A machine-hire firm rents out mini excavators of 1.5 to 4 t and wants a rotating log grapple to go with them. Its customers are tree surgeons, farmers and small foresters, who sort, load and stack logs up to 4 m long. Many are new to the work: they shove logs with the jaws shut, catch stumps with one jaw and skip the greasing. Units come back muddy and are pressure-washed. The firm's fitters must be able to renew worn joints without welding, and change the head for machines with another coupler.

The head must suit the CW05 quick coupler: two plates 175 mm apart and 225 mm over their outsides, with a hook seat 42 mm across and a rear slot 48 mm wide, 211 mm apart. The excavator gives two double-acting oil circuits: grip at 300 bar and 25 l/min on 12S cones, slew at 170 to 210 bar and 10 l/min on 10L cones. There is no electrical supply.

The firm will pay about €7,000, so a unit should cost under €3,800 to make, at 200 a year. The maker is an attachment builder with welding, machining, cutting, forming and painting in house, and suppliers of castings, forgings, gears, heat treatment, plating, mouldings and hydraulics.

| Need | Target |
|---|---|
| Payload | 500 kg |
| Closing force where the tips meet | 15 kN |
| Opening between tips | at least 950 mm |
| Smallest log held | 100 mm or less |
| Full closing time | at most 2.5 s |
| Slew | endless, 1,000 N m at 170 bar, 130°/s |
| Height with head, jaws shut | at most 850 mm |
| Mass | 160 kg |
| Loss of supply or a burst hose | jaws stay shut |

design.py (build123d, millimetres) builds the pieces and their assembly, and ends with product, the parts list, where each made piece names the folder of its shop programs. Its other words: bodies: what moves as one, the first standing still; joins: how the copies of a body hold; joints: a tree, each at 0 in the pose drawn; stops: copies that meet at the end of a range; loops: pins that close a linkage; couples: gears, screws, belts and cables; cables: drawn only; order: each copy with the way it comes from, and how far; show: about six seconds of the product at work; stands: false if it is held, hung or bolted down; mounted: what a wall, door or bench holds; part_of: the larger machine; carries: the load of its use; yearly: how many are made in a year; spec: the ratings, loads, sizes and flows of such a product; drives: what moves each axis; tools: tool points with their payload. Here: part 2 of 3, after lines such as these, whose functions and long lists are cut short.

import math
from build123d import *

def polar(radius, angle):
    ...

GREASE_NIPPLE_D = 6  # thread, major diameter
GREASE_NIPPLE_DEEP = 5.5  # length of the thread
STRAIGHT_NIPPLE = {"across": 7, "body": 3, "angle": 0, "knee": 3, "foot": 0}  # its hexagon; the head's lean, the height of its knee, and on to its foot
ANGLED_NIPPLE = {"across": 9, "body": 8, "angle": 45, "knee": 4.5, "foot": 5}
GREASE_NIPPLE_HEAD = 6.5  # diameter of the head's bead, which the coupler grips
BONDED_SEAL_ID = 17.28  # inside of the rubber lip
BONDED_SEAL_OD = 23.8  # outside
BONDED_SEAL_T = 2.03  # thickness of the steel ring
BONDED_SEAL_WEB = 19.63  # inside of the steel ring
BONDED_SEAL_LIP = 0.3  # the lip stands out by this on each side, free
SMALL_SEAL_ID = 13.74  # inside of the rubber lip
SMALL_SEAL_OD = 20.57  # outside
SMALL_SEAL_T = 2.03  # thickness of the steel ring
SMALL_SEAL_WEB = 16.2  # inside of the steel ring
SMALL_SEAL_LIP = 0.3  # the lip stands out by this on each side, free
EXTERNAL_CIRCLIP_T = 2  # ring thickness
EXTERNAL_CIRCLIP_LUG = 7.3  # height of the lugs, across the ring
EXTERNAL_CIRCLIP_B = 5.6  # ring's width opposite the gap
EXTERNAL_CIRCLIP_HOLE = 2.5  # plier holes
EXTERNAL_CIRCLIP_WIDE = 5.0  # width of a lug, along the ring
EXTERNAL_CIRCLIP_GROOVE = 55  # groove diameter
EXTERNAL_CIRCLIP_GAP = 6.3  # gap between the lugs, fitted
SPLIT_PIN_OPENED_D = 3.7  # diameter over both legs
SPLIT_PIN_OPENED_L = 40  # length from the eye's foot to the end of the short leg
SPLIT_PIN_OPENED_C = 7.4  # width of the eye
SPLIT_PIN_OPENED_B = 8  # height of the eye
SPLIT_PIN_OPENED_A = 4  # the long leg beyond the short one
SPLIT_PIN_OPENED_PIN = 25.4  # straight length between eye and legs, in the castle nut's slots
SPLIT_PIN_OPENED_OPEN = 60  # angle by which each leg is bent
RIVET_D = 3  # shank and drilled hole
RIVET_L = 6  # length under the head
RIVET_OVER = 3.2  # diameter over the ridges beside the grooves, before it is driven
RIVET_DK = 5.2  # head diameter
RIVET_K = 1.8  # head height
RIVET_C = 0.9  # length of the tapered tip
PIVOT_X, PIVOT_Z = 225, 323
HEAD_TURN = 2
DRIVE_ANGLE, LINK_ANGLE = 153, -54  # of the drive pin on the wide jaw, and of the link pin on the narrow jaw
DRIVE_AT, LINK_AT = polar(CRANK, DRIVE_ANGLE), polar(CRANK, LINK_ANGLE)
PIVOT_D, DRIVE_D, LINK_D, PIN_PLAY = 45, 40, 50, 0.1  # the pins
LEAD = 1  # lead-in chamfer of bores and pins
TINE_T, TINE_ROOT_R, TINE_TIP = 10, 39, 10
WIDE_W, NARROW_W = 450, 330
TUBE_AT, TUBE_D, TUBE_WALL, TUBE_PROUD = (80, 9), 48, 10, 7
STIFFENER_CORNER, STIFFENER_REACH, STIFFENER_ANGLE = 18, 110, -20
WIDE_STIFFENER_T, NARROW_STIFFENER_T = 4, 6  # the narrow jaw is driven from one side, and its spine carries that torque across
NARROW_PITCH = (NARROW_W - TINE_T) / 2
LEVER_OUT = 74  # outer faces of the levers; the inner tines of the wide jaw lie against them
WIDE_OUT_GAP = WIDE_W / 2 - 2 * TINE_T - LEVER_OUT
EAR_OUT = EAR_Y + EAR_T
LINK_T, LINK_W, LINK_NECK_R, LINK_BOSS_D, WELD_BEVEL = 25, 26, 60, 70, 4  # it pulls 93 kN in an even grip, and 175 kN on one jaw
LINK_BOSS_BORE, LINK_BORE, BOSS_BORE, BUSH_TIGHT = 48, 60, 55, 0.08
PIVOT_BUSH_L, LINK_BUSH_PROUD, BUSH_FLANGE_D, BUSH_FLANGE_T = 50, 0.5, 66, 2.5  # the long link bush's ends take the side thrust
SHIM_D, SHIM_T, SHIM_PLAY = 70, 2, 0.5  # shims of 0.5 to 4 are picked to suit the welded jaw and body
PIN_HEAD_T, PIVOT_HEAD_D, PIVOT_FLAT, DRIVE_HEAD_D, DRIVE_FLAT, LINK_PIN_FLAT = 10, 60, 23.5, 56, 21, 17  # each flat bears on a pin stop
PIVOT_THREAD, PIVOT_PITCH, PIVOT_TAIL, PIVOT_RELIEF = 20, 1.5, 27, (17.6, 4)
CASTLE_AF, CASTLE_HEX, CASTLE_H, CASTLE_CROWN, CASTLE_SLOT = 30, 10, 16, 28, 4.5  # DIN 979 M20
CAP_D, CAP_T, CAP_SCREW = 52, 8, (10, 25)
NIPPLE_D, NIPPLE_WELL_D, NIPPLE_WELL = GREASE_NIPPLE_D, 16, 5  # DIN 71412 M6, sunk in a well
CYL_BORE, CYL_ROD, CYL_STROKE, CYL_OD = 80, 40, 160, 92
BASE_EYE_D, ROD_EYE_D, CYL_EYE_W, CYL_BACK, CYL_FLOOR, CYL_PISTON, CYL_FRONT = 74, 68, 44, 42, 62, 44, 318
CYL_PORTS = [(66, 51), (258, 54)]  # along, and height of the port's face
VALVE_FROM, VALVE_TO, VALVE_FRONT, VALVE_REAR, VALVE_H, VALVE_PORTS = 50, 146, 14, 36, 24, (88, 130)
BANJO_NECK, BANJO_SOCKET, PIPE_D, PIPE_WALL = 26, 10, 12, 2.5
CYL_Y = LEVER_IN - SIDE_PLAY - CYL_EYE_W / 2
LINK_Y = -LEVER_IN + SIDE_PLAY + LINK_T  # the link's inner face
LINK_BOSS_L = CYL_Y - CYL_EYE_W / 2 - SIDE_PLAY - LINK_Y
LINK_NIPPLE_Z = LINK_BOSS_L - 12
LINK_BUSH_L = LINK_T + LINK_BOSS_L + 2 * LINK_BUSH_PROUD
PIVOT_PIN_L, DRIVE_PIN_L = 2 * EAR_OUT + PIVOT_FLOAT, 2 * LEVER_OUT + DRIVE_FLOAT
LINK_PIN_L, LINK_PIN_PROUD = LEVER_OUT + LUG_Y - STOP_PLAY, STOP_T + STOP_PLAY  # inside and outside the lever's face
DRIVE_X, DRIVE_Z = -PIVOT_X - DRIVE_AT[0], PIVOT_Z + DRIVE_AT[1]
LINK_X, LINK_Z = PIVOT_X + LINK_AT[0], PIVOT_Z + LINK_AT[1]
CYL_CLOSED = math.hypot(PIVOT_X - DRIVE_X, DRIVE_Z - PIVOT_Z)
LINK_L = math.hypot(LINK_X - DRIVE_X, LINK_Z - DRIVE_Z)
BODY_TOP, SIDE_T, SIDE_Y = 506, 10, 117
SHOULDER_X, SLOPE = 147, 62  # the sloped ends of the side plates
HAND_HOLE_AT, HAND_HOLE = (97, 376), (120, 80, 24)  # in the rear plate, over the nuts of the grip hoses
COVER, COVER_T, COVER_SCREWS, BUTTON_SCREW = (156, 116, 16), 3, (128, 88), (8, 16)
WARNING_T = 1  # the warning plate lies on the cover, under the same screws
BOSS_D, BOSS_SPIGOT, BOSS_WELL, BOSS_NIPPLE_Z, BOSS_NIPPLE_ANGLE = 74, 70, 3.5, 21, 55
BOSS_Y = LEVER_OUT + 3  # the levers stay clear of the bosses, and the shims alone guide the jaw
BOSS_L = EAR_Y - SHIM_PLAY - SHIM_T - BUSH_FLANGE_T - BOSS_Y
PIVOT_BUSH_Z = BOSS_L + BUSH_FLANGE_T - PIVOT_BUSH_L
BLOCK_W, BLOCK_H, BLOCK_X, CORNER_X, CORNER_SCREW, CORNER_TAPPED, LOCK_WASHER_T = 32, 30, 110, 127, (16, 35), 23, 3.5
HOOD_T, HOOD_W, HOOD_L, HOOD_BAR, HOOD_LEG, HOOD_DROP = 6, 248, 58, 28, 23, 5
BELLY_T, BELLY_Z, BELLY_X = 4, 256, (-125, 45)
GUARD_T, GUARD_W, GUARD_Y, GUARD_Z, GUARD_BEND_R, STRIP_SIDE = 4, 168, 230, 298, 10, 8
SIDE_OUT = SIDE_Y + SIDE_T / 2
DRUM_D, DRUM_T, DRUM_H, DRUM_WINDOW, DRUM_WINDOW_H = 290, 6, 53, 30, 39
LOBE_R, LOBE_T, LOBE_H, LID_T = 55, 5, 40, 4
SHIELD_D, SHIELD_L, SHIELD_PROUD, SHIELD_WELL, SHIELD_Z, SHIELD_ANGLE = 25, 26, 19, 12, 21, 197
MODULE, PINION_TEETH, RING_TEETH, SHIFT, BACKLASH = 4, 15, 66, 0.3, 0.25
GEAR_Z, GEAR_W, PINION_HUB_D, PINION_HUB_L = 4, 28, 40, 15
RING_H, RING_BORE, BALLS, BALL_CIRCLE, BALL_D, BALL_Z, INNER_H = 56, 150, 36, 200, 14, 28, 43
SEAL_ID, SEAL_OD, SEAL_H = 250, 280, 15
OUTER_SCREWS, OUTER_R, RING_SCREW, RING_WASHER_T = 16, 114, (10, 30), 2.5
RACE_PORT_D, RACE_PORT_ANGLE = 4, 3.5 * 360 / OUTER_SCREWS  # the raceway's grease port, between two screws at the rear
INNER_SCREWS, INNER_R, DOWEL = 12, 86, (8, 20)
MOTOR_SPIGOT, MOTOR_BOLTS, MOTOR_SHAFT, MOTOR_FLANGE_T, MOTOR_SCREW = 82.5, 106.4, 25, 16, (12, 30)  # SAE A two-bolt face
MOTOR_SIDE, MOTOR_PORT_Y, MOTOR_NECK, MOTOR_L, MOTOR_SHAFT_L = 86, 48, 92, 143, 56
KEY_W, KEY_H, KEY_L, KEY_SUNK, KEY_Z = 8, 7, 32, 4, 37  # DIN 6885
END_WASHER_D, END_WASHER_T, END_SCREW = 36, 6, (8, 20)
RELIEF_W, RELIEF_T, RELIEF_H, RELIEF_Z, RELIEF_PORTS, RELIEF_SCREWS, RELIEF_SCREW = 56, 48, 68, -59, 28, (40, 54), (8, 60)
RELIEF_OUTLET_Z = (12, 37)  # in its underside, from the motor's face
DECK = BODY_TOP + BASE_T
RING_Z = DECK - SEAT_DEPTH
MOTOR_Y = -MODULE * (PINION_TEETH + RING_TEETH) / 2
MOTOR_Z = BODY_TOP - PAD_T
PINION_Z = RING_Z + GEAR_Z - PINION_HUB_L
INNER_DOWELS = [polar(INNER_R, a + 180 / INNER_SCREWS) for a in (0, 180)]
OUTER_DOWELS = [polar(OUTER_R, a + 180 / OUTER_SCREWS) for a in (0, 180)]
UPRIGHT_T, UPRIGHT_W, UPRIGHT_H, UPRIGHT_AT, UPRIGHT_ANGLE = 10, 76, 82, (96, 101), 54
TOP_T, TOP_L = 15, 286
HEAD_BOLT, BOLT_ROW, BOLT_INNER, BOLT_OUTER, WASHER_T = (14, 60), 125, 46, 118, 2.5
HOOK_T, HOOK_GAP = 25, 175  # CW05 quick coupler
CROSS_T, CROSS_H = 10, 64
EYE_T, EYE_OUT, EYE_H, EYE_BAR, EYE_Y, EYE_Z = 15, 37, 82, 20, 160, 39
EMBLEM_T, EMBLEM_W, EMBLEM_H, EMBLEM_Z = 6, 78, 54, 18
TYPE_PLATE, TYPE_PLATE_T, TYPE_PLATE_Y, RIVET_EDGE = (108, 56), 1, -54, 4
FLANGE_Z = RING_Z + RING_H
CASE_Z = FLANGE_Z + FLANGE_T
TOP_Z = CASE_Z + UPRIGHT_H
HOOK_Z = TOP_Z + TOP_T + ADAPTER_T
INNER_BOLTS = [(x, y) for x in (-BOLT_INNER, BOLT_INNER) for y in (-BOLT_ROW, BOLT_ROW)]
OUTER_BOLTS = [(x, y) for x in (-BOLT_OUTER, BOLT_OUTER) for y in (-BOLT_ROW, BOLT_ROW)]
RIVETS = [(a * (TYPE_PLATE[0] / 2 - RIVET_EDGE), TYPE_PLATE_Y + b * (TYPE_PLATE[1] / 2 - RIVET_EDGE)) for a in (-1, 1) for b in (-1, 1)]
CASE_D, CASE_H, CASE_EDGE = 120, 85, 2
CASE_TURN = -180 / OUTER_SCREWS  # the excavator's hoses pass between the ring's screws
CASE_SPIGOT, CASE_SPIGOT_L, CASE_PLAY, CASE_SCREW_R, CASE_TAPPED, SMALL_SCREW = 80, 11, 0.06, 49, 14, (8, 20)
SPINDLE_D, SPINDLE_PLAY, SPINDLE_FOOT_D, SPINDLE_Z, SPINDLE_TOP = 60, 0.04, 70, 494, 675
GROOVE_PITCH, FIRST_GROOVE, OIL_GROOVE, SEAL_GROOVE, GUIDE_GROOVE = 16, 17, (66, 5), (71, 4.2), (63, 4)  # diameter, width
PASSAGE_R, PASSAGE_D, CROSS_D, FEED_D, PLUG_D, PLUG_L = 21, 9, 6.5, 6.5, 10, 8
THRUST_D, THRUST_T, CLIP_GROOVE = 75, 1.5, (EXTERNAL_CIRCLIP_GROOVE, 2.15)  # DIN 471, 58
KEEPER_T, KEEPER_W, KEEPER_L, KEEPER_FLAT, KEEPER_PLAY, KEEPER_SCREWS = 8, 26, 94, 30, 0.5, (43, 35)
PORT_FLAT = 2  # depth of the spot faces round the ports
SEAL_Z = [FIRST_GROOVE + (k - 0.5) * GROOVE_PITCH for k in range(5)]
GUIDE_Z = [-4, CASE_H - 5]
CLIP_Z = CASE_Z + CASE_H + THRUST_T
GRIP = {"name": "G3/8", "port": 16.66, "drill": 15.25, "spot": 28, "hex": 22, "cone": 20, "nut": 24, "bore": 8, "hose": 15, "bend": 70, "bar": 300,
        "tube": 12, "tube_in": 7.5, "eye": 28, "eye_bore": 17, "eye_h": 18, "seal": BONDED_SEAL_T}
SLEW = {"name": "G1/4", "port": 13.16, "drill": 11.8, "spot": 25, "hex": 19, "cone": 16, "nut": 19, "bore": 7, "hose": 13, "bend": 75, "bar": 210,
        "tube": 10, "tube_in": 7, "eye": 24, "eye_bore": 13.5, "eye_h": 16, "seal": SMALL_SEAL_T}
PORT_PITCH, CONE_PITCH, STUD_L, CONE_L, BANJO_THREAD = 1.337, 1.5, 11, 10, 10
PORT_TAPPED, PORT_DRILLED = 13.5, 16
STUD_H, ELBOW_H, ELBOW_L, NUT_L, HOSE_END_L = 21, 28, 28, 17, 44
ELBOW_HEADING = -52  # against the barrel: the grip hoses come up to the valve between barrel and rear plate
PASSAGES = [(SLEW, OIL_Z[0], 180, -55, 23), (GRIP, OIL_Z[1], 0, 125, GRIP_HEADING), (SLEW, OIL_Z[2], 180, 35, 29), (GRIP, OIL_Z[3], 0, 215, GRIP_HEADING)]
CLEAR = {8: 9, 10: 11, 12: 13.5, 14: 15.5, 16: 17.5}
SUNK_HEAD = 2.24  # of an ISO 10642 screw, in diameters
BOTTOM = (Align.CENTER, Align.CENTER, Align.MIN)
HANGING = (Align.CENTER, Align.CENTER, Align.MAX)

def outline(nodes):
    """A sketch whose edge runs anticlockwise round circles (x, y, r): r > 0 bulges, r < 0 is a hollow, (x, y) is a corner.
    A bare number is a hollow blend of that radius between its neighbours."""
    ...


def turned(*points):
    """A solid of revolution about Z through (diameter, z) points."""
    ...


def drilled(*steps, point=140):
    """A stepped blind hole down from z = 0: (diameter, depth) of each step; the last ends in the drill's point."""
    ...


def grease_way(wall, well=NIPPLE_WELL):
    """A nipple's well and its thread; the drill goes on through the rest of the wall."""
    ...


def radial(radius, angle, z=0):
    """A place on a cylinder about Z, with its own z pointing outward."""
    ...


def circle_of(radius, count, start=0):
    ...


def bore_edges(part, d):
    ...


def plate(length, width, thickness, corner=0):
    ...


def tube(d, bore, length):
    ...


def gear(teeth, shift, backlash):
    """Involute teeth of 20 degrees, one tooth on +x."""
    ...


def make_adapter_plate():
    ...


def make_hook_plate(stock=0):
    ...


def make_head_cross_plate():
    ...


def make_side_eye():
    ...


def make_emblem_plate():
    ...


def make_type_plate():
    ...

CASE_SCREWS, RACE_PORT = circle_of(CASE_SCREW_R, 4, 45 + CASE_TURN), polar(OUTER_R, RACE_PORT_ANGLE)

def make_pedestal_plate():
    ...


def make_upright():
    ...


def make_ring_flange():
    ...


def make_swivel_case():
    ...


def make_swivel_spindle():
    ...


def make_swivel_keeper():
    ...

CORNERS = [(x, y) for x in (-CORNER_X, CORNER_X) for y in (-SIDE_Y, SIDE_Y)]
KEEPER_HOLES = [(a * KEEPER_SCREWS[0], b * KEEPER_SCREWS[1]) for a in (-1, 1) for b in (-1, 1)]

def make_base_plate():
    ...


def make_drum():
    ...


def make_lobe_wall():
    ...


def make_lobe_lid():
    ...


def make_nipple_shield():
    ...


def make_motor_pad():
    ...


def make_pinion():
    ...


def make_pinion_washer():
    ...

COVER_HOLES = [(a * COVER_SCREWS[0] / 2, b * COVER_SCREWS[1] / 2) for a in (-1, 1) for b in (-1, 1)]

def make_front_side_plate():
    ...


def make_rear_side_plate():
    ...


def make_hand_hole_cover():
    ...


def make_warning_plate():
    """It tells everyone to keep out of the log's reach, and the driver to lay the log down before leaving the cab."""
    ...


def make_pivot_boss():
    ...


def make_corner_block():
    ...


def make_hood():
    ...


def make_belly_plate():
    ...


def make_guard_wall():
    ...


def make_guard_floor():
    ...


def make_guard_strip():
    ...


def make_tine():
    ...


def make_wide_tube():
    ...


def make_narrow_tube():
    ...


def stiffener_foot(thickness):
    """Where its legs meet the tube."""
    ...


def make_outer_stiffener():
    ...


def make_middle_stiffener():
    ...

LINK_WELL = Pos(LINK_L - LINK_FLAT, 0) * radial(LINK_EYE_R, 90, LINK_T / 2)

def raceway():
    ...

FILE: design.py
def make_slewing_ring_inner():
    with BuildPart() as part:
        add(tube(BALL_CIRCLE - 0.2, RING_BORE, INNER_H))
        add(raceway(), mode=Mode.SUBTRACT)
        with Locations(*circle_of(INNER_R, INNER_SCREWS)):
            Cylinder(RING_SCREW[0] / 2, 22, align=BOTTOM, mode=Mode.SUBTRACT)
        with Locations(*INNER_DOWELS):
            Cylinder(DOWEL[0] / 2 + 0.01, DOWEL[1] / 2 + 2, align=BOTTOM, mode=Mode.SUBTRACT)
    return part.part


def make_slewing_ring_outer():
    with BuildPart() as part:
        with BuildSketch(Plane.XY.offset(GEAR_Z)):
            add(gear(RING_TEETH, -SHIFT, 0.1))
        extrude(amount=GEAR_W + 2)
        with Locations((0, 0, RING_H)):
            Cylinder(SEAL_ID / 2, RING_H - GEAR_Z - GEAR_W, align=HANGING)  # the lip seal runs on this collar
        chamfer(max(bore_edges(part, SEAL_ID), key=lambda e: e.center().Z), LEAD)
        Hole(BALL_CIRCLE / 2)
        add(raceway(), mode=Mode.SUBTRACT)
        with Locations((0, 0, RING_H)):
            with Locations(*circle_of(OUTER_R, OUTER_SCREWS)):
                Cylinder(RING_SCREW[0] / 2, 24, align=HANGING, mode=Mode.SUBTRACT)
            with Locations(*OUTER_DOWELS):
                Cylinder(DOWEL[0] / 2 + 0.01, DOWEL[1] / 2 + 2, align=HANGING, mode=Mode.SUBTRACT)
            with Locations(RACE_PORT):
                add(drilled((RACE_PORT_D, RING_H - BALL_Z + RACE_PORT_D)), mode=Mode.SUBTRACT)
        with Locations(radial(BALL_CIRCLE / 2, RACE_PORT_ANGLE, BALL_Z)):
            Cylinder(RACE_PORT_D / 2 - 0.5, OUTER_R - BALL_CIRCLE / 2, align=BOTTOM, mode=Mode.SUBTRACT)  # into the raceway, between the balls' tracks
    return part.part


def make_slewing_ring_balls():
    with BuildPart() as part:
        with Locations((0, 0, BALL_Z)):
            Torus(BALL_CIRCLE / 2, BALL_D / 4)  # the spacers between them
            with PolarLocations(BALL_CIRCLE / 2, BALLS):
                Sphere(BALL_D / 2 - 0.02)
    return part.part


def make_lip_seal():
    i, o, h = SEAL_ID, SEAL_OD + 0.4, SEAL_H  # its rubber case is made larger than the seat
    return turned((o, h), (i + 8, h), (i, h - 1), (i, h - 2), (i + 7, h - 4), (i, 4), (i + 6, 1), (i + 10, 3), (i + 11, h - 4), (o - 7, h - 4), (o - 7, 0), (o - 2, 0), (o, 1))


MOTOR_SHOULDER = PINION_Z - MOTOR_Z
RELIEF_HOLES = [(a * RELIEF_SCREWS[0] / 2, b * RELIEF_SCREWS[1] / 2) for a in (-1, 1) for b in (-1, 1)]
RELIEF_FACE = Pos(0, MOTOR_PORT_Y, RELIEF_Z) * Rot(-90, 0, 0)  # the motor's port face


def make_motor_case():
    with BuildPart() as part:
        with BuildSketch():
            add(outline([(MOTOR_BOLTS / 2, 0, 13), (0, 0, MOTOR_PORT_Y), (-MOTOR_BOLTS / 2, 0, 13), (0, 0, MOTOR_PORT_Y)]))
            with Locations(*circle_of(MOTOR_BOLTS / 2, 2)):
                Circle(CLEAR[MOTOR_SCREW[0]] / 2, mode=Mode.SUBTRACT)
        extrude(amount=-MOTOR_FLANGE_T)
        add(turned((0, 0), (MOTOR_SPIGOT, 0), (MOTOR_SPIGOT, 5.4), (MOTOR_SPIGOT - 2, 6.4), (0, 6.4)))
        with BuildSketch(Plane.XY.offset(-MOTOR_FLANGE_T)):
            Circle(MOTOR_SIDE / 2)
            Rectangle(RELIEF_SCREWS[0] + 18, MOTOR_PORT_Y, align=(Align.CENTER, Align.MIN))
        extrude(amount=MOTOR_FLANGE_T - MOTOR_NECK)
        add(turned((0, -MOTOR_NECK), (MOTOR_SIDE - 4, -MOTOR_NECK), (MOTOR_SIDE - 4, -MOTOR_NECK - 7), (MOTOR_SIDE + 1, -MOTOR_NECK - 7), (MOTOR_SIDE + 1, 22 - MOTOR_L),
                   (MOTOR_SIDE - 4, 22 - MOTOR_L), (MOTOR_SIDE - 4, 10 - MOTOR_L), (MOTOR_SIDE - 12, 6 - MOTOR_L), (0, 6 - MOTOR_L)))  # gear set and end cover
        with BuildSketch(Plane.XY.offset(-MOTOR_L)):
            with PolarLocations(28, 7):
                RegularPolygon(6.5, 6, major_radius=False)
        extrude(amount=6)
        with Locations((0, 0, 6.4)):
            Cylinder(15.03, 66.4, align=HANGING, mode=Mode.SUBTRACT)
        with Locations(RELIEF_FACE):
            with Locations(*RELIEF_HOLES):
                Cylinder(RELIEF_SCREW[0] / 2, 16, align=HANGING, mode=Mode.SUBTRACT)
            with Locations((0, -RELIEF_PORTS / 2), (0, RELIEF_PORTS / 2)):
                Cylinder(SLEW["bore"] / 2, 20, align=HANGING, mode=Mode.SUBTRACT)
    return part.part


def make_motor_shaft():
    d = MOTOR_SHAFT - 0.02
    with BuildPart() as part:
        add(turned((0, -60), (30, -60), (30, MOTOR_SHOULDER), (d, MOTOR_SHOULDER), (d, MOTOR_SHAFT_L - LEAD), (d - 2 * LEAD, MOTOR_SHAFT_L), (0, MOTOR_SHAFT_L)))
        with BuildSketch(Plane.YZ.offset(MOTOR_SHAFT / 2 - KEY_SUNK)):
            with Locations((0, KEY_Z)):
                SlotOverall(KEY_L, KEY_W, rotation=90)
        extrude(amount=KEY_H, mode=Mode.SUBTRACT)
        with Locations((0, 0, MOTOR_SHAFT_L)):
            Cylinder(END_SCREW[0] / 2, 18, align=HANGING, mode=Mode.SUBTRACT)
    return part.part


def make_key():
    with BuildPart() as part:
        with BuildSketch():
            SlotOverall(KEY_L, KEY_W)
        extrude(amount=KEY_H)
    return part.part


RELIEF_OUTLETS = [radial(RELIEF_H / 2, 90, z) for z in RELIEF_OUTLET_Z]


def make_relief_block():
    with BuildPart() as part:
        add(plate(RELIEF_W, RELIEF_H, RELIEF_T, 2))
        for y, z, outlet in zip((RELIEF_PORTS / 2, -RELIEF_PORTS / 2), RELIEF_OUTLET_Z, RELIEF_OUTLETS):
            with BuildSketch(Plane(Pos(0, y) * radial(RELIEF_W / 2, 180, RELIEF_T / 2))):
                RegularPolygon(11, 6, major_radius=False)  # a relief cartridge
            extrude(amount=12)
            with Locations(Pos(0, y) * radial(RELIEF_W / 2 + 12, 180, RELIEF_T / 2)):
                Cylinder(7, 16, align=BOTTOM)
            with Locations((0, y)):
                Cylinder(SLEW["bore"] / 2 + 0.5, z + 5, align=BOTTOM, mode=Mode.SUBTRACT)
                Cylinder(9.5, 2, align=BOTTOM, mode=Mode.SUBTRACT)  # for an O-ring
            with Locations(outlet):
                add(drilled((SLEW["port"], PORT_TAPPED), (SLEW["bore"], RELIEF_H / 2 - y)), mode=Mode.SUBTRACT)
        with Locations(*RELIEF_HOLES):
            Hole(CLEAR[RELIEF_SCREW[0]] / 2)
    return part.part


def eye_nipple(d, angle):
    """The floor of the nipple's well in a cylinder's eye."""
    return Rot(0, angle, 0) * Pos(0, 0, d / 2 - NIPPLE_WELL)


BARREL_NIPPLE, ROD_NIPPLE = eye_nipple(BASE_EYE_D, 0), Pos(CYL_CLOSED, -12) * eye_nipple(ROD_EYE_D, 60)


def cylinder_eye(x, d, pin, neck, nipple):
    with BuildPart() as part:
        with BuildSketch(Plane.XZ):
            with Locations((x, 0)):
                Circle(d / 2)
                with Locations((neck / 2, 0)):
                    Rectangle(abs(neck), pin + 2)
                Circle(pin / 2 + 0.02, mode=Mode.SUBTRACT)  # bushed
        extrude(amount=CYL_EYE_W / 2, both=True)
        with Locations(nipple * Pos(0, 0, NIPPLE_WELL)):
            add(grease_way((d - pin) / 2), mode=Mode.SUBTRACT)
    return part.part


def make_cylinder_barrel():
    gland = CYL_FLOOR + CYL_PISTON + CYL_STROKE
    with BuildPart() as part:
        add(turned((0, CYL_BACK), (CYL_OD - 12, CYL_BACK), (CYL_OD, CYL_BACK + 6), (CYL_OD, CYL_FRONT - 12), (CYL_OD - 6, CYL_FRONT - 12), (CYL_OD - 6, CYL_FRONT),
                   (CYL_ROD + 0.1, CYL_FRONT), (CYL_ROD + 0.1, gland), (CYL_BORE, gland), (CYL_BORE, CYL_FLOOR), (0, CYL_FLOOR)).rotate(Axis.Y, 90))
        add(cylinder_eye(0, BASE_EYE_D, PIVOT_D, CYL_BACK + 2, BARREL_NIPPLE))
        for x, height in CYL_PORTS:
            with Locations((x, 0, height)):
                Cylinder(GRIP["eye"] / 2, height - CYL_BORE / 2, align=HANGING)
                Cylinder(GRIP["port"] / 2, height - CYL_BORE / 2 + 1, align=HANGING, mode=Mode.SUBTRACT)
    return part.part


def make_cylinder_rod():
    nose = CYL_CLOSED - ROD_EYE_D / 2 - 4
    with BuildPart() as part:
        add(turned((0, CYL_FLOOR), (CYL_BORE - 20, CYL_FLOOR), (CYL_BORE - 20, CYL_FLOOR + 10), (CYL_BORE - 0.1, CYL_FLOOR + 10), (CYL_BORE - 0.1, CYL_FLOOR + CYL_PISTON - 10),
                   (CYL_BORE - 20, CYL_FLOOR + CYL_PISTON - 10), (CYL_BORE - 20, CYL_FLOOR + CYL_PISTON), (CYL_ROD, CYL_FLOOR + CYL_PISTON), (CYL_ROD, nose), (0, nose)).rotate(Axis.Y, 90))
        add(cylinder_eye(CYL_CLOSED, ROD_EYE_D, DRIVE_D, nose - CYL_CLOSED - 2, ROD_NIPPLE))
    return part.part


VALVE_Z = CYL_PORTS[0][1] + BONDED_SEAL_T
PIPE_Z = VALVE_Z + VALVE_H / 2
VALVE_INLETS = [Pos(x, -VALVE_REAR, PIPE_Z) * Rot(90, 0, 0) for x in VALVE_PORTS]
VALVE_OUTLET = Pos(VALVE_TO, 0, PIPE_Z) * Rot(0, 90, 0)
PIPE_START = STUD_H - GRIP["tube_in"]  # it bottoms in the stud's cone
PIPE_L = CYL_PORTS[1][0] - BANJO_NECK + BANJO_SOCKET - VALVE_TO - PIPE_START


def banjo_room(size, height):
    bore, chamber = size["eye_bore"], size["eye_bore"] + 4
    return turned((0, -height / 2), (bore, -height / 2), (bore, -4.5), (chamber, -4.5), (chamber, 4.5), (bore, 4.5), (bore, height / 2), (0, height / 2))


def make_holding_valve():
    with BuildPart() as part:
        with Locations((VALVE_FROM, -VALVE_REAR, PIPE_Z)):
            Box(VALVE_TO - VALVE_FROM, VALVE_FRONT + VALVE_REAR, VALVE_H, align=(Align.MIN, Align.MIN, Align.CENTER))
        with BuildSketch(Plane.YZ.offset(VALVE_FROM)):
            with Locations((0, PIPE_Z), (-VALVE_H, PIPE_Z)):
                RegularPolygon(9.5, 6, major_radius=False)  # the plugs of the check valve and the shock relief
        extrude(amount=-6)
        with Locations((CYL_PORTS[0][0], 0, PIPE_Z)):
            add(banjo_room(GRIP, VALVE_H), mode=Mode.SUBTRACT)
        with Locations(*VALVE_INLETS):
            add(drilled((GRIP["port"], STUD_L + 0.5), (GRIP["bore"], VALVE_REAR + 4)), mode=Mode.SUBTRACT)
        with Locations(VALVE_OUTLET):
            add(drilled((GRIP["port"], STUD_L + 0.5), (GRIP["bore"] - 1, VALVE_TO - VALVE_PORTS[1])), mode=Mode.SUBTRACT)
        with Locations(Pos(CYL_PORTS[0][0], 0, PIPE_Z) * Rot(0, 90, 0)):
            Cylinder(GRIP["bore"] / 2 - 0.5, VALVE_PORTS[0] - CYL_PORTS[0][0], align=BOTTOM, mode=Mode.SUBTRACT)
    return part.part


def make_transfer_pipe():
    return tube(PIPE_D, PIPE_D - 2 * PIPE_WALL, PIPE_L)


def make_pipe_nut():
    with BuildPart() as part:
        add(union_nut(GRIP, NUT_L))
        Hole(PIPE_D / 2)
    return part.part


def make_banjo_eye():
    """Its neck runs down z to the pipe."""
    with BuildPart() as part:
        Cylinder(PIPE_D / 2 + 2, BANJO_NECK, align=HANGING)
        with Locations(Rot(0, 90, 0)):
            Cylinder(GRIP["eye"] / 2, GRIP["eye_h"])
            add(banjo_room(GRIP, GRIP["eye_h"]), mode=Mode.SUBTRACT)
        Cylinder(PIPE_D / 2 - PIPE_WALL, BANJO_NECK, align=HANGING, mode=Mode.SUBTRACT)
        with Locations((0, 0, -BANJO_NECK)):
            Cylinder(PIPE_D / 2 + 0.05, BANJO_SOCKET, align=BOTTOM, mode=Mode.SUBTRACT)
    return part.part


def banjo_bolt(size, height):
    length = height + 2 * size["seal"] + BANJO_THREAD
    with BuildPart() as part:
        add(hexagon(size["hex"], 6))
        Cylinder(size["port"] / 2, length, align=HANGING)
        with Locations((0, 0, -length)):
            Cylinder(size["bore"] / 2 + 0.25, length - 4, align=BOTTOM, mode=Mode.SUBTRACT)
        with Locations(radial(0, 0, -size["seal"] - height / 2)):
            Cylinder(size["bore"] / 2 - 0.5, size["hex"], mode=Mode.SUBTRACT)
    return part.part


def make_valve_banjo_bolt():
    return banjo_bolt(GRIP, VALVE_H)


def make_grip_banjo_bolt():
    return banjo_bolt(GRIP, GRIP["eye_h"])


def make_slew_banjo_bolt():
    return banjo_bolt(SLEW, SLEW["eye_h"])


def make_bonded_seal_ring():
    with BuildPart() as ring:
        with BuildSketch():
            Circle(BONDED_SEAL_OD / 2)
            Circle(BONDED_SEAL_WEB / 2, mode=Mode.SUBTRACT)
        extrude(amount=BONDED_SEAL_T)
    return ring.part


def make_bonded_seal_lip():
    r, w = BONDED_SEAL_ID / 2, BONDED_SEAL_WEB / 2 - 0.01
    with BuildPart() as lip:
        with BuildSketch(Plane.XZ):  # highest near the bore, sloping to the steel
            Polygon((r, 0.3 * BONDED_SEAL_T), (r + 0.25 * (w - r), -BONDED_SEAL_LIP), (r + 0.5 * (w - r), -BONDED_SEAL_LIP), (w, 0), (w, BONDED_SEAL_T), (r + 0.5 * (w - r), BONDED_SEAL_T + BONDED_SEAL_LIP), (r + 0.25 * (w - r), BONDED_SEAL_T + BONDED_SEAL_LIP), (r, 0.7 * BONDED_SEAL_T), align=None)
        revolve(axis=Axis.Z)
    return lip.part


def make_small_seal_ring():
    with BuildPart() as ring:
        with BuildSketch():
            Circle(SMALL_SEAL_OD / 2)
            Circle(SMALL_SEAL_WEB / 2, mode=Mode.SUBTRACT)
        extrude(amount=SMALL_SEAL_T)
    return ring.part


def make_small_seal_lip():
    r, w = SMALL_SEAL_ID / 2, SMALL_SEAL_WEB / 2 - 0.01
    with BuildPart() as lip:
        with BuildSketch(Plane.XZ):  # highest near the bore, sloping to the steel
            Polygon((r, 0.3 * SMALL_SEAL_T), (r + 0.25 * (w - r), -SMALL_SEAL_LIP), (r + 0.5 * (w - r), -SMALL_SEAL_LIP), (w, 0), (w, SMALL_SEAL_T), (r + 0.5 * (w - r), SMALL_SEAL_T + SMALL_SEAL_LIP), (r + 0.25 * (w - r), SMALL_SEAL_T + SMALL_SEAL_LIP), (r, 0.7 * SMALL_SEAL_T), align=None)
        revolve(axis=Axis.Z)
    return lip.part


# ---- Fittings
def hexagon(across, height):
    with BuildPart() as part:
        with BuildSketch():
            RegularPolygon(across / 2, 6, major_radius=False)
        extrude(amount=height)
        bevel = min(0.06 * across, height / 3)
        add(turned((0, 0), (0.98 * across, 0), (1.2 * across, bevel), (1.2 * across, height - bevel), (0.98 * across, height), (0, height)), mode=Mode.INTERSECT)
    return part.part


def cone_seat(size):
    """The 24 degree cone and the tube's stop, down from z = 0."""
    d = size["tube"] + 0.1
    return turned((0, 0), (d + 2.2, 0), (d, -5.2), (d, -size["tube_in"]), (0, -size["tube_in"]))


def stud(size):
    with BuildPart() as part:
        add(hexagon(size["hex"], STUD_H - CONE_L - 2))
        Cylinder(size["port"] / 2, STUD_L, align=HANGING)
        Cylinder(size["cone"] / 2, STUD_H, align=BOTTOM)
        Hole(size["bore"] / 2)
        with Locations((0, 0, STUD_H)):
            add(cone_seat(size), mode=Mode.SUBTRACT)
    return part.part


def elbow(size):
    with BuildPart() as part:
        add(hexagon(size["hex"], 7))  # the lock nut that sets its heading
        Cylinder(size["port"] / 2, STUD_L, align=HANGING)
        Cylinder(size["port"] / 2, ELBOW_H, align=BOTTOM)
        with Locations((0, 0, ELBOW_H)):
            Box(size["cone"] + 1, size["cone"] + 1, size["cone"] + 1)
            with Locations(Rot(0, 90, 0)):
                Cylinder(size["cone"] / 2, ELBOW_L, align=BOTTOM)
                Cylinder(size["bore"] / 2, ELBOW_L, align=BOTTOM, mode=Mode.SUBTRACT)
        with Locations((0, 0, -STUD_L)):
            Cylinder(size["bore"] / 2 + 0.2, STUD_L + ELBOW_H + size["bore"] / 2 + 0.5, align=BOTTOM, mode=Mode.SUBTRACT)
    return part.part


def union_nut(size, length):
    with BuildPart() as part:
        add(hexagon(size["nut"], length))
        Cylinder(size["cone"] / 2, CONE_L, align=BOTTOM, mode=Mode.SUBTRACT)
    return part.part


def ferrule(size, start):
    d = size["hose"] + 4
    return turned((0, start), (d - 6, start), (d - 6, NUT_L + 3), (d, NUT_L + 5), (d, HOSE_END_L), (0, HOSE_END_L))


def hose_end(size):
    with BuildPart() as part:
        add(union_nut(size, NUT_L))
        add(ferrule(size, NUT_L))
        Hole(size["bore"] / 2)
    return part.part


def hose_banjo(size):
    """Its eye lies about x, and its hose leaves along z."""
    with BuildPart() as part:
        add(ferrule(size, 0))
        with Locations(Rot(0, 90, 0)):
            Cylinder(size["eye"] / 2, size["eye_h"])
            add(banjo_room(size, size["eye_h"]), mode=Mode.SUBTRACT)
        Cylinder(size["bore"] / 2, HOSE_END_L, align=BOTTOM, mode=Mode.SUBTRACT)
    return part.part


def make_grip_stud():
    return stud(GRIP)


def make_slew_stud():
    return stud(SLEW)


def make_grip_elbow():
    return elbow(GRIP)


def make_grip_hose_banjo():
    return hose_banjo(GRIP)


def make_slew_hose_banjo():
    return hose_banjo(SLEW)


def make_grip_hose_end():
    return hose_end(GRIP)


def make_grip_port_cap():
    return union_nut(GRIP, NUT_L)


def make_slew_port_cap():
    return union_nut(SLEW, NUT_L)


def make_passage_plug():
    with BuildPart() as part:
        add(turned((0, -PLUG_L), (PLUG_D, -PLUG_L), (PLUG_D, 0), (14, 0), (14, 3), (0, 3)))
        add(socket(5, 3, 5), mode=Mode.SUBTRACT)
    return part.part


def grease_nipple(across, body, angle, knee, foot):
    along = (math.sin(math.radians(angle)), 0, math.cos(math.radians(angle)))
    with BuildPart() as nipple:
        Cylinder(GREASE_NIPPLE_D / 2, GREASE_NIPPLE_DEEP, align=HANGING)
        chamfer(nipple.edges().group_by(Axis.Z)[0], 0.6)
        with BuildSketch():
            RegularPolygon(across / 2, 6, major_radius=False, rotation=30)  # a flat faces +x
        extrude(amount=body)
        with BuildSketch(Plane(origin=(0, 0, knee), x_dir=(along[2], 0, -along[0]), z_dir=(0, -1, 0))):  # half the head
            Polygon((0, 0), (3, 0), (3, foot), (2.45, foot + 1.4), (2.45, foot + 2.8), (GREASE_NIPPLE_HEAD / 2, foot + 3.8), (GREASE_NIPPLE_HEAD / 2, foot + 4.9),
                    (1.6, foot + 7.5), (0, foot + 7.5), align=None)
        revolve(axis=Axis((0, 0, knee), along))
        with Locations(Plane(origin=(0, 0, knee), x_dir=(along[2], 0, -along[0]), z_dir=along).offset(foot + 7.5)):
            Cylinder(1, 1, mode=Mode.SUBTRACT)
            with Locations((0, 0, -0.9)):
                Sphere(0.9)  # the ball that closes it
        with Locations((0, 0, -GREASE_NIPPLE_DEEP)):
            Cylinder(1.25, GREASE_NIPPLE_DEEP + knee, align=BOTTOM, mode=Mode.SUBTRACT)
    return nipple.part


def make_grease_nipple_nipple():
    return grease_nipple(**STRAIGHT_NIPPLE)


def make_angled_nipple():
    return grease_nipple(**ANGLED_NIPPLE)


# ---- Bushes and seals
def bush(pin, bore, length, groove, flange=0, lengthwise=False):
    """A hardened bush, fed through two holes from a groove outside. Inside, its grease groove runs round, or lengthwise at each hole."""
    d = bore + BUSH_TIGHT
    with BuildPart() as part:
        add(turned((pin + 1.04, length + flange), (pin + 0.04, length + flange - 0.5), (pin + 0.04, 0.5), (pin + 1.04, 0), (d - 1, 0), (d, 1.5), (d, length + flange)))
        if flange:
            with Locations((0, 0, length)):
                add(tube(BUSH_FLANGE_D, d, flange))
        with Locations((0, 0, groove - 2)):
            add(tube(d + 1, d - 1.6, 4), mode=Mode.SUBTRACT)
        with Locations((0, 0, groove)):
            if lengthwise:
                Box(4, pin + 1.6, length - 8, mode=Mode.SUBTRACT)
            else:
                Cylinder(pin / 2 + 0.8, 4, mode=Mode.SUBTRACT)
        with Locations(radial(0, 90, groove)):
            Cylinder(1.5, d, mode=Mode.SUBTRACT)
    return part.part


def make_pivot_bush():
    return bush(PIVOT_D, BOSS_BORE, PIVOT_BUSH_L - BUSH_FLANGE_T, BOSS_NIPPLE_Z - PIVOT_BUSH_Z, BUSH_FLANGE_T)


def make_long_link_bush():
    return bush(DRIVE_D, LINK_BOSS_BORE, LINK_BUSH_L, LINK_BUSH_PROUD + LINK_BOSS_L - LINK_NIPPLE_Z)


def make_short_link_bush():
    """Its grooves lie across the link, so that its whole length carries: 77 MPa in an even grip."""
    return bush(LINK_D, LINK_BORE, LINK_T, LINK_T / 2, lengthwise=True)


def make_pivot_shim():
    return tube(SHIM_D, PIVOT_D + 0.5, SHIM_T)


def make_rotary_seal():
    """Drawn free: its rubber ring is squeezed between the groove's floor and the spindle."""
    i, (o, w) = SPINDLE_D - SPINDLE_PLAY, SEAL_GROOVE
    return turned((i, -w / 2), (i + 5, -w / 2), (o + 1.4, -1), (o + 1.4, 1), (i + 5, w / 2), (i, w / 2))


def make_guide_ring():
    with BuildPart() as part:
        Cylinder(GUIDE_GROOVE[0] / 2, GUIDE_GROOVE[1] - 0.1)
        Hole(SPINDLE_D / 2)
        Box(SPINDLE_D, 2, 10, align=(Align.MIN, Align.CENTER, Align.CENTER), mode=Mode.SUBTRACT)
    return part.part


def make_thrust_washer():
    return tube(THRUST_D, SPINDLE_D + 0.2, THRUST_T)


def make_external_circlip_ring():
    inner = EXTERNAL_CIRCLIP_GROOVE / 2  # it sits on the groove's floor
    across = EXTERNAL_CIRCLIP_GAP / 2 + EXTERNAL_CIRCLIP_WIDE / 2  # from the middle to a plier hole
    with BuildPart() as ring:
        with BuildSketch() as flat:
            with Locations((0, 0.2 * EXTERNAL_CIRCLIP_B)):
                Circle(inner + 0.8 * EXTERNAL_CIRCLIP_B)  # off centre: the ring thins towards its lugs
            with Locations((-across, -0.6 * inner), (across, -0.6 * inner)):
                Rectangle(EXTERNAL_CIRCLIP_WIDE, inner + EXTERNAL_CIRCLIP_LUG, align=(Align.CENTER, Align.MAX))
            Circle(inner + EXTERNAL_CIRCLIP_LUG, mode=Mode.INTERSECT)
            Circle(inner, mode=Mode.SUBTRACT)
            Rectangle(EXTERNAL_CIRCLIP_GAP, inner + 2 * EXTERNAL_CIRCLIP_LUG, align=(Align.CENTER, Align.MAX), mode=Mode.SUBTRACT)
            fillet(flat.vertices(), 0.15 * EXTERNAL_CIRCLIP_B)
            down = math.sqrt((inner + EXTERNAL_CIRCLIP_LUG - EXTERNAL_CIRCLIP_HOLE) ** 2 - across**2)
            with Locations((-across, -down), (across, -down)):
                Circle(EXTERNAL_CIRCLIP_HOLE / 2, mode=Mode.SUBTRACT)  # for the pliers
        extrude(amount=EXTERNAL_CIRCLIP_T)
    return ring.part


def make_port_o_ring():
    with BuildPart() as part:
        Torus(8.25, 1.25)
    return part.part


# ---- Fasteners
def socket(across, top, depth):
    with BuildPart() as part:
        with BuildSketch(Plane.XY.offset(top)):
            RegularPolygon(across / 2, 6, major_radius=False)
        extrude(amount=-depth)
    return part.part


def shank(d, length):
    return [(0, -length), (d - 1.2, -length), (d, 0.6 - length)]


def cap_screw(d, length):
    head, key = {8: (13, 6), 10: (16, 8), 12: (18, 10), 16: (24, 14)}[d]
    with BuildPart() as part:
        add(turned(*shank(d, length), (d, 0), (head, 0), (head, 0.9 * d), (0.88 * head, d), (0, d)))
        add(socket(key, d, 0.55 * d), mode=Mode.SUBTRACT)
    return part.part


def sunk_screw(d, length):
    with BuildPart() as part:
        add(turned(*shank(d, length), (d, -0.62 * d), (SUNK_HEAD * d, 0), (0, 0)))
        add(socket({8: 5, 10: 6}[d], 0, 0.44 * d), mode=Mode.SUBTRACT)
    return part.part

def make_button_screw():
    (d, length), head, height = BUTTON_SCREW, 14, 4.4
    with BuildPart() as part:
        with BuildSketch(Plane.XZ):
            with BuildLine():
                Polyline((0.2 * head, height), (0, height), *[(across / 2, z) for across, z in (*shank(d, length), (d, 0), (head, 0), (head, 0.15 * height))])
                RadiusArc((head / 2, 0.15 * height), (0.2 * head, height), -head / 2)
            make_face()
        revolve(axis=Axis.Z)
        add(socket(5, height, 0.6 * height), mode=Mode.SUBTRACT)
    return part.part


def make_ring_screw():
    return cap_screw(*RING_SCREW)


def make_corner_screw():
    return cap_screw(*CORNER_SCREW)


def make_motor_screw():
    return cap_screw(*MOTOR_SCREW)


def make_swivel_screw():
    return cap_screw(*SMALL_SCREW)


def make_relief_screw():
    return cap_screw(*RELIEF_SCREW)


def make_pin_cap_screw():
    return sunk_screw(*CAP_SCREW)


def make_pinion_screw():
    return sunk_screw(*END_SCREW)


def make_head_bolt():
    with BuildPart() as part:
        add(hexagon(21, 8.8))
        add(turned(*shank(*HEAD_BOLT), (HEAD_BOLT[0], 0), (0, 0)))
    return part.part


def make_head_nut():
    with BuildPart() as part:
        add(hexagon(21, 12.8))
        add(turned((0, 12.8), (19.7, 12.8), (19.7, 15.6), (16.8, 17), (0, 17)))
        Hole(HEAD_BOLT[0] / 2)
    return part.part


def make_head_washer():
    return tube(28, 15, WASHER_T)


def make_lock_washer():
    return tube(24.4, 16.2, LOCK_WASHER_T)


def make_ring_lock_washer():
    return tube(16, 10.2, RING_WASHER_T)


def make_rivet_pin():
    with BuildPart() as pin:
        with BuildSketch():
            Circle(RIVET_D / 2)
            for side in (-17, 17):  # a ridge stands up on both sides of each groove
                with PolarLocations(RIVET_OVER / 2 - 0.07 * RIVET_D, 3, start_angle=side - 90):
                    Circle(0.07 * RIVET_D)
            with PolarLocations(RIVET_D / 2, 3, start_angle=-90):
                Rectangle(0.2 * RIVET_D, 0.2 * RIVET_D, rotation=45, mode=Mode.SUBTRACT)
        extrude(amount=-(RIVET_L - RIVET_C))
        with Locations((0, 0, -RIVET_L + RIVET_C / 2)):
            Cone(0.38 * RIVET_D, 0.49 * RIVET_D, RIVET_C)
        with BuildSketch(Plane.XZ):
            with BuildLine():
                TangentArc((0, RIVET_K), (RIVET_DK / 2, 0), tangent=(1, 0))
                Polyline((RIVET_DK / 2, 0), (0, 0), (0, RIVET_K))
            make_face()
        revolve(axis=Axis.Z)
    return pin.part


def make_dowel():
    """As fitted; free, it is 8.5 to 8.8 across."""
    (d, length), wall = DOWEL, 1.5
    with BuildPart() as part:
        add(turned((d - 2 * wall, 0), (d - 1, 0), (d, 2), (d, length - 2), (d - 1, length), (d - 2 * wall, length)))
        Box(d, 1, length, align=(Align.MIN, Align.CENTER, Align.MIN), mode=Mode.SUBTRACT)
    return part.part


def make_castle_nut():
    with BuildPart() as part:
        add(hexagon(CASTLE_AF, CASTLE_HEX))
        Cylinder(CASTLE_CROWN / 2, CASTLE_H, align=BOTTOM)
        Hole(PIVOT_THREAD / 2)
        with Locations(*[Pos(0, 0, CASTLE_HEX) * Rot(0, 0, a) for a in (0, 60, 120)]):
            Box(CASTLE_AF, CASTLE_SLOT, CASTLE_H, align=BOTTOM, mode=Mode.SUBTRACT)
    return part.part


def make_split_pin_opened_pin():
    gap = 0.01 * SPLIT_PIN_OPENED_D  # half the play between the legs
    r = (SPLIT_PIN_OPENED_C - SPLIT_PIN_OPENED_D) / 2 + gap  # inside of the eye
    h = SPLIT_PIN_OPENED_B - SPLIT_PIN_OPENED_C / 2  # its centre
    r_foot = (h * h + gap * gap - r * r) / (2 * (r - gap))
    x, z = (r_foot + gap) * r / (r_foot + r), r_foot * h / (r_foot + r)
    with BuildPart() as pin:
        for side, length in ((1, SPLIT_PIN_OPENED_L + SPLIT_PIN_OPENED_A), (-1, SPLIT_PIN_OPENED_L)):
            with BuildSketch() as section:  # half-round wire, the flat inside
                Circle(SPLIT_PIN_OPENED_D / 2)
                with Locations((side * (gap - SPLIT_PIN_OPENED_D), 0)):
                    Rectangle(2 * SPLIT_PIN_OPENED_D, 2 * SPLIT_PIN_OPENED_D, mode=Mode.SUBTRACT)
            bend, turn = SPLIT_PIN_OPENED_D, math.radians(SPLIT_PIN_OPENED_OPEN)
            x_bent, z_bent = side * (gap + bend - bend * math.cos(turn)), -SPLIT_PIN_OPENED_PIN - bend * math.sin(turn)
            tail = length - SPLIT_PIN_OPENED_PIN - bend * turn
            with BuildLine(Plane.XZ) as leg:
                Line((side * gap, 0), (side * gap, -SPLIT_PIN_OPENED_PIN))
                TangentArc((side * gap, -SPLIT_PIN_OPENED_PIN), (x_bent, z_bent), tangent=(0, -1))
                Line((x_bent, z_bent), (x_bent + side * tail * math.sin(turn), z_bent - tail * math.cos(turn)))
            sweep(section.sketch, path=leg.line)
        with BuildLine(Plane.XZ) as eye_line:
            foot = TangentArc((-gap, 0), (-x, z), tangent=(0, 1))
            eye = TangentArc((-x, z), (x, z), tangent=foot % 1)
            TangentArc((x, z), (gap, 0), tangent=eye % 1)
        sweep(section.sketch, path=eye_line.line)
    return pin.part


# ---- Places
UPRIGHT = Rot(90, 0, 0)  # stands a plate up: its y to z, its thickness toward -y
FLIP = Rot(180, 0, 0)
HEAD = Rot(0, 0, HEAD_TURN)
NARROW = Pos(PIVOT_X, 0, PIVOT_Z) * UPRIGHT  # its z points to the front
WIDE = Rot(0, 0, 180) * NARROW  # its z points to the rear
CYLINDER = Pos(PIVOT_X, CYL_Y, PIVOT_Z) * Rot(0, 0, 180) * Rot(0, -math.degrees(math.asin((DRIVE_Z - PIVOT_Z) / CYL_CLOSED)), 0)
LINK = Pos(DRIVE_X, LINK_Y, DRIVE_Z) * UPRIGHT * Rot(0, 0, math.degrees(math.asin((LINK_Z - DRIVE_Z) / LINK_L)))
LINK_BOSS = LINK * Rot(0, 0, 155) * FLIP
MOTOR = Pos(0, MOTOR_Y, MOTOR_Z)
RELIEF = MOTOR * RELIEF_FACE
FLANGE_TOP = HEAD * Pos(0, 0, CASE_Z)
CASE = FLANGE_TOP * Rot(0, 0, CASE_TURN)
OUTER_SEATS = [FLANGE_TOP * Pos(*p) for p in circle_of(OUTER_R, OUTER_SCREWS)]
UPRIGHTS = [FLANGE_TOP * Pos(a * UPRIGHT_AT[0], b * UPRIGHT_AT[1], UPRIGHT_H / 2) * Rot(0, 0, -a * b * UPRIGHT_ANGLE) * UPRIGHT * Pos(0, 0, -UPRIGHT_T / 2) for a in (-1, 1) for b in (-1, 1)]
LOBE = Pos(0, MOTOR_Y, DECK)
GUARD = Pos(0, -SIDE_OUT, GUARD_Z) * Rot(0, 0, -90)
HAND_COVER = Pos(HAND_HOLE_AT[0], SIDE_OUT, HAND_HOLE_AT[1]) * Rot(-90, 0, 0)
RING_OFF_MESH = (HEAD_TURN + 90) % (360 / RING_TEETH)  # how far a tooth of the ring stands past the pinion's centre
SHAFT = MOTOR * Rot(0, 0, 90 + 180 / PINION_TEETH - RING_OFF_MESH * RING_TEETH / PINION_TEETH)
BOSSES = [jaw * side * Pos(0, 0, BOSS_Y) * Rot(0, 0, s * BOSS_NIPPLE_ANGLE) for jaw in (WIDE, NARROW) for side, s in ((Pos(), 1), (FLIP, -1))]
PIVOT_PINS = [WIDE * Pos(0, 0, EAR_OUT), NARROW * FLIP * Pos(0, 0, EAR_OUT)]  # heads to the rear
PIVOT_ENDS = [pin * Pos(0, 0, -PIVOT_PIN_L) * FLIP for pin in PIVOT_PINS]
DRIVE_PIN = WIDE * Pos(*DRIVE_AT, LEVER_OUT) * Rot(0, 0, DRIVE_ANGLE + 180)
LINK_PIN = NARROW * Pos(*LINK_AT, LEVER_OUT) * Rot(0, 0, LINK_ANGLE + 180)
PIN_CAPS = [DRIVE_PIN * Pos(0, 0, -DRIVE_PIN_L) * FLIP, LINK_PIN * Pos(0, 0, LINK_PIN_PROUD)]
PIN_FLATS = [*[pin * Pos(PIVOT_FLAT, 0) for pin in PIVOT_PINS], DRIVE_PIN * Pos(DRIVE_FLAT, 0), LINK_PIN * Pos(LINK_PIN_FLAT, 0)]
SHIELD = LOBE * radial(LOBE_R + SHIELD_PROUD - SHIELD_L, SHIELD_ANGLE, SHIELD_Z)
NIPPLES = [*[boss * radial(BOSS_D / 2 - BOSS_WELL, 0, BOSS_NIPPLE_Z) for boss in BOSSES], SHIELD * Pos(0, 0, SHIELD_L - SHIELD_WELL),
           LINK_BOSS * radial(LINK_BOSS_D / 2 - NIPPLE_WELL, 0, LINK_NIPPLE_Z), LINK * LINK_WELL * Pos(0, 0, -NIPPLE_WELL),
           CYLINDER * BARREL_NIPPLE, CYLINDER * ROD_NIPPLE]
ON_STUD, ON_ELBOW = Pos(0, 0, STUD_H - CONE_L), radial(ELBOW_L - CONE_L, 0, ELBOW_H)
VALVE_ELBOWS = [CYLINDER * port * Rot(0, 0, ELBOW_HEADING) for port in VALVE_INLETS]


def case_ports(size):
    return [CASE * radial(CASE_D / 2 - PORT_FLAT, side, z) for s, z, side, *_ in PASSAGES if s is size]


def spindle_ports(size):
    """Under the spindle, each with its x along its hose."""
    return [Pos(*polar(PASSAGE_R, angle), SPINDLE_Z) * Rot(0, 0, way) * FLIP for s, _, _, angle, way in PASSAGES if s is size]


def banjo_stack(size, ports, heights):
    """The places of the bolts, and of the seals on the ports and under the bolts' heads."""
    bolts = [port * Pos(0, 0, h + 2 * size["seal"]) for port, h in zip(ports, heights)]
    return bolts, ports + [bolt * Pos(0, 0, -size["seal"]) for bolt in bolts]


GRIP_PORTS, SLEW_PORTS = spindle_ports(GRIP), spindle_ports(SLEW) + [RELIEF * port * Rot(0, 0, -90) for port in RELIEF_OUTLETS]
GRIP_BANJOS, SLEW_BANJOS = ([port * radial(0, 0, size["seal"] + size["eye_h"] / 2) for port in ports] for size, ports in ((GRIP, GRIP_PORTS), (SLEW, SLEW_PORTS)))
GRIP_ENDS = [port * ON_ELBOW for port in VALVE_ELBOWS]
CYLINDER_BOLTS, CYLINDER_SEALS = banjo_stack(GRIP, [CYLINDER * Pos(x, 0, z) for x, z in CYL_PORTS], (VALVE_H, GRIP["eye_h"]))
(GRIP_BOLTS, GRIP_SEALS), (SLEW_BOLTS, SLEW_SEALS) = (banjo_stack(size, ports, len(ports) * [size["eye_h"]]) for size, ports in ((GRIP, GRIP_PORTS), (SLEW, SLEW_PORTS)))
BOLT_HEADS = [HEAD * Pos(x, y, HOOK_Z) for x, y in INNER_BOLTS] + [HEAD * Pos(x, y, TOP_Z) * FLIP for x, y in OUTER_BOLTS]
BOLT_NUTS = [head * Pos(0, 0, TOP_Z - HOOK_Z) * FLIP for head in BOLT_HEADS]


def both(start, thickness):
    """Where a plate begins along a jaw's z, and where its twin on the other side does."""
    return [Pos(0, 0, -start - thickness), Pos(0, 0, start)]


def on_tube(jaw, z):
    return jaw * Pos(*TUBE_AT, z) * Rot(0, 0, STIFFENER_ANGLE) * Pos(stiffener_foot(WIDE_STIFFENER_T if jaw is WIDE else NARROW_STIFFENER_T), 0)


def copies(piece, places):
    return [place * piece for place in places]


if __name__ == "__main__":
    assembly = Compound(children=[
        HEAD * Pos(0, 0, TOP_Z + TOP_T) * make_adapter_plate(),  # Adapter plate-1
        *copies(make_hook_plate(), [HEAD * Pos(0, 0, HOOK_Z) * Location(Plane.YZ) * p for p in both(HOOK_GAP / 2, HOOK_T)]),  # Hook plate
        HEAD * Pos(0, CROSS_T / 2, HOOK_Z + CROSS_H / 2) * UPRIGHT * make_head_cross_plate(),  # Head cross plate-1
        HEAD * Pos(-HOOK_GAP / 2 - HOOK_T, EYE_Y - EYE_T, HOOK_Z + EYE_Z + EYE_H / 2) * Rot(0, 0, 180) * UPRIGHT * make_side_eye(),  # Side eye-1
        HEAD * Pos(-HOOK_GAP / 2 - HOOK_T - EMBLEM_T, 0, HOOK_Z + EMBLEM_Z + EMBLEM_H / 2) * Location(Plane.YZ) * make_emblem_plate(),  # Emblem plate-1
        HEAD * Pos(0, 0, HOOK_Z) * make_type_plate(),  # Type plate-1
        *copies(make_rivet_pin(), [HEAD * Pos(*p, HOOK_Z + TYPE_PLATE_T) for p in RIVETS]),  # Grooved pin
        *copies(make_head_bolt(), [p * Pos(0, 0, WASHER_T) for p in BOLT_HEADS]),  # Head bolt
        *copies(make_head_nut(), [p * Pos(0, 0, WASHER_T) * Rot(0, 0, 30) for p in BOLT_NUTS]),  # Head nut
        *copies(make_head_washer(), BOLT_HEADS + BOLT_NUTS),  # Head washer
        HEAD * Pos(0, 0, TOP_Z) * make_pedestal_plate(),  # Pedestal plate-1
        *copies(make_upright(), UPRIGHTS),  # Upright
        HEAD * Pos(0, 0, FLANGE_Z) * make_ring_flange(),  # Ring flange-1
        HEAD * Pos(0, 0, RING_Z) * make_slewing_ring_outer(),  # Slewing ring outer-1
        Pos(0, 0, RING_Z) * make_slewing_ring_inner(),  # Slewing ring inner-1
        Pos(0, 0, RING_Z) * make_slewing_ring_balls(),  # Slewing ring balls-1
        *copies(make_ring_screw(), [seat * Pos(0, 0, RING_WASHER_T) for seat in OUTER_SEATS] + [Pos(*p, BODY_TOP) * FLIP for p in circle_of(INNER_R, INNER_SCREWS)]),  # Ring screw
        *copies(make_ring_lock_washer(), OUTER_SEATS),  # Ring lock washer
        FLANGE_TOP * Pos(*RACE_PORT) * Rot(0, 0, RACE_PORT_ANGLE) * make_angled_nipple(),  # Angled nipple-1
        *copies(make_dowel(), [HEAD * Pos(*p, FLANGE_Z - DOWEL[1] / 2) for p in OUTER_DOWELS] + [Pos(*p, RING_Z - DOWEL[1] / 2) for p in INNER_DOWELS]),  # Dowel
        CASE * make_swivel_case(),  # Swivel case-1
        Pos(0, 0, SPINDLE_Z) * make_swivel_spindle(),  # Swivel spindle-1
        *copies(make_rotary_seal(), [CASE * Pos(0, 0, z) for z in SEAL_Z]),  # Rotary seal
        *copies(make_guide_ring(), [CASE * Pos(0, 0, z) for z in GUIDE_Z]),  # Guide ring
        Pos(0, 0, CLIP_Z - THRUST_T) * make_thrust_washer(),  # Thrust washer-1
        Pos(0, 0, CLIP_Z) * make_external_circlip_ring(),  # Circlip-1
        *copies(make_passage_plug(), [Pos(*polar(PASSAGE_R, passage[3]), SPINDLE_TOP) for passage in PASSAGES]),  # Passage plug
        *copies(make_swivel_keeper(), [Rot(0, 0, a) * Pos(0, 0, BODY_TOP - KEEPER_T) for a in (0, 180)]),  # Swivel keeper
        *copies(make_swivel_screw(), [HEAD * Pos(*p, FLANGE_Z) * FLIP for p in CASE_SCREWS]),  # Swivel screw
        *copies(make_button_screw(), [Pos(*p, BODY_TOP - KEEPER_T) * FLIP for p in KEEPER_HOLES] + [HAND_COVER * Pos(*p, COVER_T + WARNING_T) for p in COVER_HOLES]),  # Button screw
        *copies(make_grip_stud(), case_ports(GRIP) + [CYLINDER * VALVE_OUTLET]),  # Grip stud
        *copies(make_slew_stud(), case_ports(SLEW)),  # Slew stud
        *copies(make_grip_port_cap(), [port * ON_STUD for port in case_ports(GRIP)]),  # Grip port cap
        *copies(make_slew_port_cap(), [port * ON_STUD for port in case_ports(SLEW)]),  # Slew port cap
        *copies(make_grip_elbow(), VALVE_ELBOWS),  # Grip elbow
        *copies(make_grip_hose_banjo(), GRIP_BANJOS),  # Grip hose banjo
        *copies(make_slew_hose_banjo(), SLEW_BANJOS),  # Slew hose banjo
        *copies(make_grip_hose_end(), GRIP_ENDS),  # Grip hose end
        Pos(0, 0, BODY_TOP) * make_base_plate(),  # Base plate-1
        Pos(0, 0, DECK) * make_drum(),  # Drum-1
        LOBE * make_lobe_wall(),  # Lobe wall-1
        LOBE * Pos(0, 0, LOBE_H) * make_lobe_lid(),  # Lobe lid-1
        SHIELD * make_nipple_shield(),  # Nipple shield-1
        MOTOR * make_motor_pad(),  # Motor pad-1
        Pos(0, 0, DECK + DRUM_H - SEAL_H) * make_lip_seal(),  # Lip seal-1
        *copies(make_corner_screw(), [Pos(*p, DECK + LOCK_WASHER_T) for p in CORNERS]),  # Corner screw
        *copies(make_lock_washer(), [Pos(*p, DECK) for p in CORNERS]),  # Lock washer
        MOTOR * make_motor_case(),  # Motor case-1
        SHAFT * make_motor_shaft(),  # Motor shaft-1
        SHAFT * radial(MOTOR_SHAFT / 2 - KEY_SUNK, 0, KEY_Z) * make_key(),  # Key-1
        SHAFT * Pos(0, 0, MOTOR_SHOULDER) * make_pinion(),  # Pinion-1
        Pos(0, MOTOR_Y, RING_Z + GEAR_Z + GEAR_W) * make_pinion_washer(),  # Pinion washer-1
        Pos(0, MOTOR_Y, RING_Z + GEAR_Z + GEAR_W + END_WASHER_T) * make_pinion_screw(),  # Pinion screw-1
        *copies(make_motor_screw(), [MOTOR * Pos(*p, -MOTOR_FLANGE_T) * FLIP for p in circle_of(MOTOR_BOLTS / 2, 2)]),  # Motor screw
        RELIEF * make_relief_block(),  # Relief block-1
        *copies(make_port_o_ring(), [RELIEF * Pos(0, s * RELIEF_PORTS / 2, 1) for s in (-1, 1)]),  # Port O-ring
        *copies(make_relief_screw(), [RELIEF * Pos(*p, RELIEF_T) for p in RELIEF_HOLES]),  # Relief screw
        Pos(0, SIDE_T - SIDE_OUT) * UPRIGHT * make_front_side_plate(),  # Front side plate-1
        Pos(0, SIDE_OUT) * UPRIGHT * make_rear_side_plate(),  # Rear side plate-1
        HAND_COVER * make_hand_hole_cover(),  # Hand hole cover-1
        HAND_COVER * Pos(0, 0, COVER_T) * make_warning_plate(),  # Warning plate-1
        *copies(make_pivot_boss(), BOSSES),  # Pivot boss
        *copies(make_pivot_bush(), [boss * Pos(0, 0, PIVOT_BUSH_Z) for boss in BOSSES]),  # Pivot bush
        *copies(make_pivot_shim(), [boss * Pos(0, 0, BOSS_L + BUSH_FLANGE_T) for boss in BOSSES]),  # Pivot shim
        *copies(make_corner_block(), [Pos(x, y, BODY_TOP) * Rot(0, 0, 180 * (x < 0)) for x, y in CORNERS]),  # Corner block
        *copies(make_hood(), [Rot(0, 0, a) * Pos(SHOULDER_X, 0, BODY_TOP) * Rot(0, SLOPE, 0) * Pos(HOOD_DROP, 0) for a in (180, 0)]),  # Hood
        Pos(sum(BELLY_X) / 2, 0, BELLY_Z) * make_belly_plate(),  # Belly plate-1
        GUARD * make_guard_wall(),  # Guard wall-1
        GUARD * Pos(0, 0, -GUARD_T) * make_guard_floor(),  # Guard floor-1
        *copies(make_guard_strip(), [GUARD * Pos(STRIP_SIDE / 2, s * (GUARD_W + STRIP_SIDE) / 2) for s in (-1, 1)]),  # Guard strip
        *copies(make_tine(), [WIDE * p for p in both(LEVER_OUT, TINE_T) + both(WIDE_W / 2 - TINE_T, TINE_T)] + [NARROW * Pos(0, 0, k * NARROW_PITCH - TINE_T / 2) for k in (0, -1, 1)]),  # Tine
        WIDE * Pos(*TUBE_AT, -WIDE_W / 2 - TUBE_PROUD) * make_wide_tube(),  # Wide tube-1
        NARROW * Pos(*TUBE_AT, -NARROW_W / 2 - TUBE_PROUD) * make_narrow_tube(),  # Narrow tube-1
        on_tube(WIDE, -LEVER_OUT) * make_middle_stiffener(),  # Middle stiffener-1
        *copies(make_outer_stiffener(), [on_tube(WIDE, 0) * p for p in both(LEVER_OUT + TINE_T, WIDE_OUT_GAP)]),  # Outer stiffener
